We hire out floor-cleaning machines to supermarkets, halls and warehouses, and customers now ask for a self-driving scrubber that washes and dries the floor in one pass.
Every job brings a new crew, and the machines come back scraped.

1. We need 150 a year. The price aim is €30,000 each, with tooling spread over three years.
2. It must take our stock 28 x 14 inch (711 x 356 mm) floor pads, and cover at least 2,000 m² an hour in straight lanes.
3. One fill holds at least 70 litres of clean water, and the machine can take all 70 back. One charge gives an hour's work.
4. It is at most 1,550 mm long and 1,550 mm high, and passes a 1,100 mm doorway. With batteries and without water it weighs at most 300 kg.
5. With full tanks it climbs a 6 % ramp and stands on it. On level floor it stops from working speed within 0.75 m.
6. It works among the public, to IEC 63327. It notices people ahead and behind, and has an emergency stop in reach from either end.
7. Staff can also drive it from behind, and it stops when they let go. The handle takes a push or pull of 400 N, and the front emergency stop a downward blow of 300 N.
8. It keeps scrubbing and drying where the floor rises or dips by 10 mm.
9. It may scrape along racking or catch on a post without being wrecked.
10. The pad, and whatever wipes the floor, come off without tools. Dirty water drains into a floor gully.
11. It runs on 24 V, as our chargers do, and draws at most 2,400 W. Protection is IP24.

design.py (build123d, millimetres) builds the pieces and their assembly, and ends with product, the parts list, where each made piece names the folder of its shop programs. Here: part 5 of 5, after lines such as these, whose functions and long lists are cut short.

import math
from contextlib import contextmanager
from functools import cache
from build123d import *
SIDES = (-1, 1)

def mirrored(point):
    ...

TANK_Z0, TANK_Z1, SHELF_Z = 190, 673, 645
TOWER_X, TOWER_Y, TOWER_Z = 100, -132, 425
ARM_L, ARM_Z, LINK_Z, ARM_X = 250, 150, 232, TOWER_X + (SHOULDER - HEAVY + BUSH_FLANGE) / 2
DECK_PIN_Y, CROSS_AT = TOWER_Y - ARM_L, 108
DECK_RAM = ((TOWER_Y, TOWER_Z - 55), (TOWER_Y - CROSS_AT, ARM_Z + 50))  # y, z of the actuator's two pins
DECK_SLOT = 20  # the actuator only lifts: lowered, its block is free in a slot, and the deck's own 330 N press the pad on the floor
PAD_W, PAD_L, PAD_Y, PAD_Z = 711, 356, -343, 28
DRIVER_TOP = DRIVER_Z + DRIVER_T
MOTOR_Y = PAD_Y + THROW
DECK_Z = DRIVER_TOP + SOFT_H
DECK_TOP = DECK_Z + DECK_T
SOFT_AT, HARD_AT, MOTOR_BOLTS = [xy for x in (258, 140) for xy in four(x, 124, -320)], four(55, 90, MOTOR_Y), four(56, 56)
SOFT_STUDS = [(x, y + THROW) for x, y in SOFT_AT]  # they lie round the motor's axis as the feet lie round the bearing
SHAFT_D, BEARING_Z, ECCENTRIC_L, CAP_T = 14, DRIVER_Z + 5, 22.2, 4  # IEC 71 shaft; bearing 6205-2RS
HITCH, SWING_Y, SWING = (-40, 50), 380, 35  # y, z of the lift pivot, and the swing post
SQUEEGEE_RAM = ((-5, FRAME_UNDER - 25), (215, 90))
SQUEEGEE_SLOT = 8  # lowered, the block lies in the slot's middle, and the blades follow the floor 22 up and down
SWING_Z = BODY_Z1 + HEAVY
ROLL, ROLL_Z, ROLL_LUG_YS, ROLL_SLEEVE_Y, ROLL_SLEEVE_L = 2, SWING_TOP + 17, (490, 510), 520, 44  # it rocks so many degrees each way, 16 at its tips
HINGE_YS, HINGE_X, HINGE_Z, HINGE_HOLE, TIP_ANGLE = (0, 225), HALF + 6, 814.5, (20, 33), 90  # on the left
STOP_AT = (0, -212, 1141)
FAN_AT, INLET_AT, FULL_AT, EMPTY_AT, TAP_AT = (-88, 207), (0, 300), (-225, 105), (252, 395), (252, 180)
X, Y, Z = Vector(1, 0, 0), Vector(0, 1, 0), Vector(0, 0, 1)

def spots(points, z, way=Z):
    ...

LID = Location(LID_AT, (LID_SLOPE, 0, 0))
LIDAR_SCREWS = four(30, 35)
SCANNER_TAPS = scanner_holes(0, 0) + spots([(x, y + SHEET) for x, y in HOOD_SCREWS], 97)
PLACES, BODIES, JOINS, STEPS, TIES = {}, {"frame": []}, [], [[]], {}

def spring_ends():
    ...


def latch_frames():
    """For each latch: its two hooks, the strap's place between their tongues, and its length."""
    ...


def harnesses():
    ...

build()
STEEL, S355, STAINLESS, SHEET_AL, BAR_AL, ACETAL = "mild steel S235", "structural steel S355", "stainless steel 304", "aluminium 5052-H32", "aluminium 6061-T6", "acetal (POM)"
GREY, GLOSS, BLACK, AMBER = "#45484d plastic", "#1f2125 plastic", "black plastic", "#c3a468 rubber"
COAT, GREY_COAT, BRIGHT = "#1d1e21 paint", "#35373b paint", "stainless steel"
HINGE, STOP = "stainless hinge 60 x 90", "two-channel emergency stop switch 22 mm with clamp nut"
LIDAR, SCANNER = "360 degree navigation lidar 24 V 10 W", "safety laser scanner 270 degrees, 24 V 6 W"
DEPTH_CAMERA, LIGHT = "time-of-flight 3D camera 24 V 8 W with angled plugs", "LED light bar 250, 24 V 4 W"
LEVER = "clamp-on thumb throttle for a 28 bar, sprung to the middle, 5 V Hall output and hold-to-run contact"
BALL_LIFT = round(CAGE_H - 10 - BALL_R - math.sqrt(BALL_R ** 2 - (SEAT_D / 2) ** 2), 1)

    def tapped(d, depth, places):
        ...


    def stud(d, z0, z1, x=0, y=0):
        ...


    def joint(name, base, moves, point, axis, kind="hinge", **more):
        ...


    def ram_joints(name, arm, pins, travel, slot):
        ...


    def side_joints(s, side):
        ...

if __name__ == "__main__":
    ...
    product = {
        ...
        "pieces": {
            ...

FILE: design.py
            "Lever housing": {"bought": LEVER, "finish": BLACK, "material": "PA6-GF30", "grams": 40},
            "Lever cap": {"bought": LEVER, "finish": BLACK, "material": "PA6-GF30", "grams": 8},
            "Thumb lever": {"bought": LEVER, "finish": BLACK, "material": "PA6-GF30", "grams": 16},
            "Lidar foot": {"bought": LIDAR, "finish": "#27b5a0 plastic", "material": BAR_AL, "grams": 200, "threads": tapped(5, 10, spots(LIDAR_SCREWS, 0, -Z))},
            "Lidar housing": {"bought": LIDAR, "finish": BLACK, "material": "ABS", "grams": 400},
            "Lidar window": {"bought": LIDAR, "finish": "#7d0f24 plastic", "material": "acrylic", "grams": 160},
            "Lidar cap": {"bought": LIDAR, "finish": BLACK, "material": "ABS", "grams": 40},
            "Scanner body": {"bought": SCANNER, "finish": "#d9b520 paint", "material": "aluminium A380", "grams": 600, "threads": tapped(5, 10, SCANNER_TAPS)},
            "Scanner cover": {"bought": SCANNER, "finish": BLACK, "material": "PC", "grams": 20},
            "Push stud": {"bought": "ribbed push-on stud 6 x 15 with thread M6x10", "finish": BRIGHT, "material": STAINLESS, "grams": 5, "threads": stud(6, 0, -10)},
            "Scanner head": {"bought": SCANNER, "finish": "#0c0c0e plastic", "material": "PC", "grams": 180},
            "Light bar base": {"bought": LIGHT, "finish": BLACK, "material": "ABS", "grams": 50},
            "Light bar lens": {"bought": LIGHT, "finish": "#c9ccd0 plastic", "material": "PC", "grams": 70},
            "Camera body": {"bought": DEPTH_CAMERA, "finish": "#2b8fd0 paint", "material": BAR_AL, "grams": 460, "threads": tapped(5, 10, spots(mirrored((28, 18)), 0, -Z))},
            "Camera front": {"bought": DEPTH_CAMERA, "finish": "#101114 plastic", "material": "acrylic", "grams": 60},
            "Float ball": {"bought": "hollow float ball 59", "finish": "white plastic", "material": "PP", "grams": 20},
            "Float cage": {"bought": "float shut-off screen 60 x 105", "finish": BRIGHT, "material": STAINLESS, "grams": 100},
            "Inlet elbow": {"bought": "rubber return bend 40", "finish": "black rubber", "material": "rubber EPDM", "grams": 150},
            "Pipe bush": {"bought": "rubber reducing bush 46 x 40", "finish": "black rubber", "material": "rubber EPDM", "grams": 15},
            "Fan": {"bought": "two-stage bypass vacuum fan 24 V 450 W", "finish": "zinc steel", "material": STEEL, "grams": 2600},
            "Hinge lower leaf": {"bought": HINGE, "finish": BRIGHT, "material": STAINLESS, "grams": 88},
            "Hinge upper leaf": {"bought": HINGE, "finish": BRIGHT, "material": STAINLESS, "grams": 73},
            "Front latch": {"bought": "adjustable rubber draw latch 240, bowed", "finish": "black rubber", "material": "rubber EPDM", "grams": 60},
            "Rear latch": {"bought": "adjustable rubber draw latch 240, straight", "finish": "black rubber", "material": "rubber EPDM", "grams": 60},
            "Stay": {"bought": "webbing strap 20 x 620 with two eyelets", "finish": "black fabric", "material": "fabric", "grams": 12},
            "Camera plug": {"bought": DEPTH_CAMERA, "finish": "nickel", "material": "brass C360", "grams": 14},
            "Hose cuff": {"bought": "rubber hose cuff 38", "finish": "black rubber", "material": "rubber EPDM", "grams": 30},
            "Black screw M4x6": {"bought": "ISO7380 M4x6", "finish": "blackened stainless steel", "material": STAINLESS},
            "Black screw M5x12": {"bought": "ISO7380 M5x12", "finish": "blackened stainless steel", "material": STAINLESS},
            "Black screw M6x8": {"bought": "ISO7380 M6x8", "finish": "blackened stainless steel", "material": STAINLESS},
            "Black screw M6x12": {"bought": "ISO7380 M6x12", "finish": "blackened stainless steel", "material": STAINLESS},
            "Bolt M6x16": {"bought": "ISO4017 M6x16", "finish": BRIGHT, "material": STAINLESS},
            "Bolt M8x12": {"bought": "ISO4017 M8x12", "finish": BRIGHT, "material": STAINLESS},
            "Bolt M8x16": {"bought": "ISO4017 M8x16", "finish": BRIGHT, "material": STAINLESS},
            "Screw M3x8": {"bought": "ISO7380 M3x8", "finish": BRIGHT, "material": STAINLESS},
            "Screw M4x10": {"bought": "ISO7380 M4x10", "finish": BRIGHT, "material": STAINLESS},
            "Screw M4x35": {"bought": "ISO7380 M4x35", "finish": BRIGHT, "material": STAINLESS},
            "Screw M5x10": {"bought": "ISO7380 M5x10", "finish": BRIGHT, "material": STAINLESS},
            "Screw M5x12": {"bought": "ISO7380 M5x12", "finish": BRIGHT, "material": STAINLESS},
            "Screw M6x8": {"bought": "ISO7380 M6x8", "finish": BRIGHT, "material": STAINLESS},
            "Screw M6x12": {"bought": "ISO7380 M6x12", "finish": BRIGHT, "material": STAINLESS},
            "Screw M6x16": {"bought": "ISO7380 M6x16", "finish": BRIGHT, "material": STAINLESS},
            "Screw M6x20": {"bought": "ISO7380 M6x20", "finish": BRIGHT, "material": STAINLESS},
            "Screw M6x30": {"bought": "ISO7380 M6x30", "finish": BRIGHT, "material": STAINLESS},
            "Screw M8x16": {"bought": "ISO7380 M8x16", "finish": BRIGHT, "material": STAINLESS},
            "Screw M8x20": {"bought": "ISO7380 M8x20", "finish": BRIGHT, "material": STAINLESS},
            "Screw M10x16": {"bought": "ISO7380 M10x16", "finish": BRIGHT, "material": STAINLESS},
            "Sunk screw M5x12": {"bought": "ISO10642 M5x12", "finish": BRIGHT, "material": STAINLESS},
            "Sunk screw M6x20": {"bought": "ISO10642 M6x20", "finish": BRIGHT, "material": STAINLESS},
            "Sunk screw M6x25": {"bought": "ISO10642 M6x25", "finish": BRIGHT, "material": STAINLESS},
            "Sunk screw M8x20": {"bought": "ISO10642 M8x20", "finish": BRIGHT, "material": STAINLESS},
            "Sunk screw M10x25": {"bought": "ISO10642 M10x25", "finish": BRIGHT, "material": STAINLESS},
        },
        "bodies": BODIES,
        "joins": JOINS,
        "joints": [
            joint("arm pivot", "frame", "lift arms", (ARM_X, TOWER_Y, ARM_Z), X),
            joint("deck pivot", "lift arms", "deck", (ARM_X, DECK_PIN_Y, ARM_Z), X),
            # Each actuator's end switches are set to its range. It lifts by its block, which then bears on the end of the slot.
            *ram_joints("deck", "lift arms", DECK_RAM, [-21, 7], DECK_SLOT),  # 60 at the pad; lowered, it floats from 16 under the floor to 26 over it
            joint("orbit", "deck", "eccentric", (0, MOTOR_Y, DECK_TOP), Z),
            joint("pad bearing", "eccentric", "pad", (0, PAD_Y, BEARING_Z + 7.5), Z),
            joint("hitch", "frame", "squeegee arm", (0, *HITCH), X),
            joint("squeegee swing", "squeegee arm", "swing plate", (0, SWING_Y, SWING_Z + 10), Z, range=[-SWING, SWING], holds_by="load"),
            joint("squeegee roll", "swing plate", "squeegee", (0, ROLL_SLEEVE_Y + ROLL_SLEEVE_L / 2, ROLL_Z), Y, range=[-ROLL, ROLL], after={"squeegee lift": 8, "squeegee float": 0}, holds_by="load"),
            *ram_joints("squeegee", "squeegee arm", SQUEEGEE_RAM, [-SQUEEGEE_SLOT / 2, 10], SQUEEGEE_SLOT),  # 55 up at the blades; lowered, its own 100 N bend their lips
            *side_joints(-1, "right"),
            *side_joints(1, "left"),
            *[joint(f"{name} latch", "frame", f"{name} latch", strap.position, strap.z_axis.direction, "slide", range=[0, 40], loose=True) for name, (_, strap, _) in zip(("front", "rear"), latch_frames())],
            joint("tank hinge", "frame", "recovery tank", (HINGE_X, HINGE_YS[0], HINGE_Z), Y, range=[0, TIP_ANGLE], holds_by="hand"),  # past 70 degrees its weight holds it open, on the stay
            joint("lid", "recovery tank", "lid", LID.position, LID.z_axis.direction, "slide", range=[0, 80], loose=True),
            joint("float", "recovery tank", "float", PLACES["Float ball"][0].position, Z, "slide", range=[0, BALL_LIFT], holds_by="load"),
        ],
        "stops": [{"joint": "float", "at": 0, "between": ["Float ball-1", "Float cage-1"]}, {"joint": "float", "at": BALL_LIFT, "between": ["Float ball-1", "Float head-1"]},
                  {"joint": "squeegee swing", "at": SWING, "between": ["Stop pin-1", "Squeegee arm-1"]}, {"joint": "squeegee swing", "at": -SWING, "between": ["Stop pin-2", "Squeegee arm-1"]},
                  *[{"joint": "squeegee roll", "at": s * ROLL, "between": ["Squeegee carrier-1", "Roll lug-2"]} for s in SIDES],
                  *[{"joint": "deck float", "at": value, "between": ["Slide block-1", "Deck lug-1"]} for value in (0, DECK_SLOT)],
                  *[{"joint": "squeegee float", "at": value, "between": ["Slide block-2", "Squeegee lug-1"]} for value in (0, SQUEEGEE_SLOT)]],
        "loops": [
            {"between": ["right link", "deck"], "at": [-ARM_X, DECK_PIN_Y, LINK_Z], "axis": [1, 0, 0]},
            {"between": ["left link", "deck"], "at": [ARM_X, DECK_PIN_Y, LINK_Z], "axis": [1, 0, 0]},
            {"between": ["deck rod", "deck block"], "at": [0, *DECK_RAM[1]], "axis": [1, 0, 0]},
            {"between": ["squeegee rod", "squeegee block"], "at": [0, *SQUEEGEE_RAM[1]], "axis": [1, 0, 0]},
        ],
        # There are no teeth: the lower isolators keep the pad plate from turning, so that it only circles
        "couples": [{"follows": "pad bearing", "drive": "orbit", "ratio": -1, "between": ["Pad plate-1", "Lower isolator-1"]}],
        "springs": [{"copy": f"Centring spring-{k}", "from": ["squeegee arm", list(a)], "to": ["swing plate", list(b)]} for k, (a, b) in enumerate(spring_ends(), 1)]
        + [{"copy": f"Lower isolator-{k}", "from": ["pad", [*foot, DRIVER_TOP]], "to": ["deck", [*head, DECK_Z]]} for k, (foot, head) in enumerate(zip(SOFT_AT, SOFT_STUDS), 1)],
        "slings": [["Stay-1", "frame", "recovery tank"]],
        "rolls": {"along": [0, -1, 0], "wheels": [[f"{side} {name}", f"{tyre}-{k}"] for name, tyre in (("drive", "Tread"), ("caster axle", "Caster wheel"), ("gauge axle", "Gauge wheel")) for k, side in ((1, "right"), (2, "left"))]},
        "drives": [
            {"joint": "right drive", "by": ["Gearmotor-1", "Gearmotor shaft-1"], "rated": 30, "peak": 60, "speed": 450, "brake": True},
            {"joint": "left drive", "by": ["Gearmotor-2", "Gearmotor shaft-2"], "rated": 30, "peak": 60, "speed": 450, "brake": True},
            {"joint": "orbit", "by": ["Pad motor-1", "Pad motor shaft-1"], "rated": 3.2, "peak": 3.2, "speed": 13500},
            {"joint": "deck lift", "by": ["Actuator-1", "Actuator rod-1"], "rated": 2500, "peak": 2500, "speed": 5, "brake": True},
            {"joint": "squeegee lift", "by": ["Actuator-2", "Actuator rod-2"], "rated": 2500, "peak": 2500, "speed": 5, "brake": True},
        ],
        "tools": [{"on": "Scrub pad-1", "at": [0, PAD_Y, PAD_Z], "payload_kg": 2}],  # the water in a soaked pad
        "carries": [{"on": ["Solution tank-1"], "newtons": 1030}],  # 105 litres, up to the filler; the recovery tank takes 78, up to its switch
        # Rails: 24 V, 100 A with every motor at its rating, from two 12 V batteries through the 125 A fuse on their plus post, the battery plug
        #   and two contactors in series, for traction drive and power board; 24 V, 4.2 A from the converter (7.5 A fuse, enabled by the key),
        #   which the sensor board hands to computer, safety controller, display, lidar and camera; 12 V, 5 V and 3.3 V, 0.5 A each, from regulators on the boards.
        # Wheel motors (15 A, 30 A for 10 s), their brakes and encoders: traction drive, by the harnesses Right side and Left side.
        # The power board limits the total to 100 A: fan and pad motor start slowly, and the pad motor gives way to the wheels' peak.
        # Pad motor (limited to 39 A; 60 A fuse), fan (19 A), lift actuators (3 A), valve, cooling fan, light bar and empty switch: power board, by Pad motor, Tank, Lifts and Nose.
        # Sonars, full switch, key, start button and thumb levers: sensor board, by Right sonars, Left sonars, Tank and Console. Lidar and camera: computer, by Console and Tank.
        # Both stop buttons and both scanners: two channels each to the safety controller, by Tank, Console, Nose and Right side.
        #   It also stops for the charger's plug (Charge) and, with the key on manual, when both levers are let go (Safety bus).
        #   A stop takes the wheels' torque off on two channels (Torque off), so that the brakes close, and drops both contactors once the
        #   power board has switched its motors off. It starts again only if both mirror contacts report open; the second contactor
        #   closes 0.3 s after the first, when the resistor across it has charged the capacitors.
        #   The brakes give 380 N at the floor, and the drive slows down with no more; with the recovery tank full it takes 520 N to lift the casters.
        "harnesses": harnesses(),
        "order": STEPS[0],
        "show": [
            {"move": {"squeegee lift": 8, "squeegee float": 0, "deck float": 0}, "seconds": 0.7},
            {"move": {"squeegee lift": 0, "deck lift": -13}, "light": True, "seconds": 1.1},
            {"move": {"squeegee lift": -4, "squeegee float": 4, "deck lift": -21, "deck float": 8}, "seconds": 0.4},
            {"move": {"roll": 500, "orbit": 3600, "squeegee swing": 15}, "seconds": 1.5, "steady": True},
            {"move": {"roll": 1000, "orbit": 7200, "squeegee swing": 0}, "seconds": 1.5, "steady": True},
            {"move": {"deck lift": 7, "deck float": 0, "squeegee lift": 10, "squeegee float": 0}, "seconds": 1.4},
        ],
        "spec": {"grams": 235000, "volts": 24, "watts": 2400, "ip": 24, "size": [None, None, 1380],
                 "loads": [*[{"on": "Handlebar-1", "newtons": 400, "way": [0, s, 0]} for s in SIDES], {"on": "Camera bracket-1", "newtons": 300, "way": [0, 0, -1], "at": list(STOP_AT)}],
                 "flows": [{"of": "water", "bar": 0.05, "in": [*TAP_AT, TANK_Z0 + 5], "out": [TAP_AT[0] - 12, TAP_AT[1] + 122, TANK_Z0 - 38], "bore": 6}]},
    }
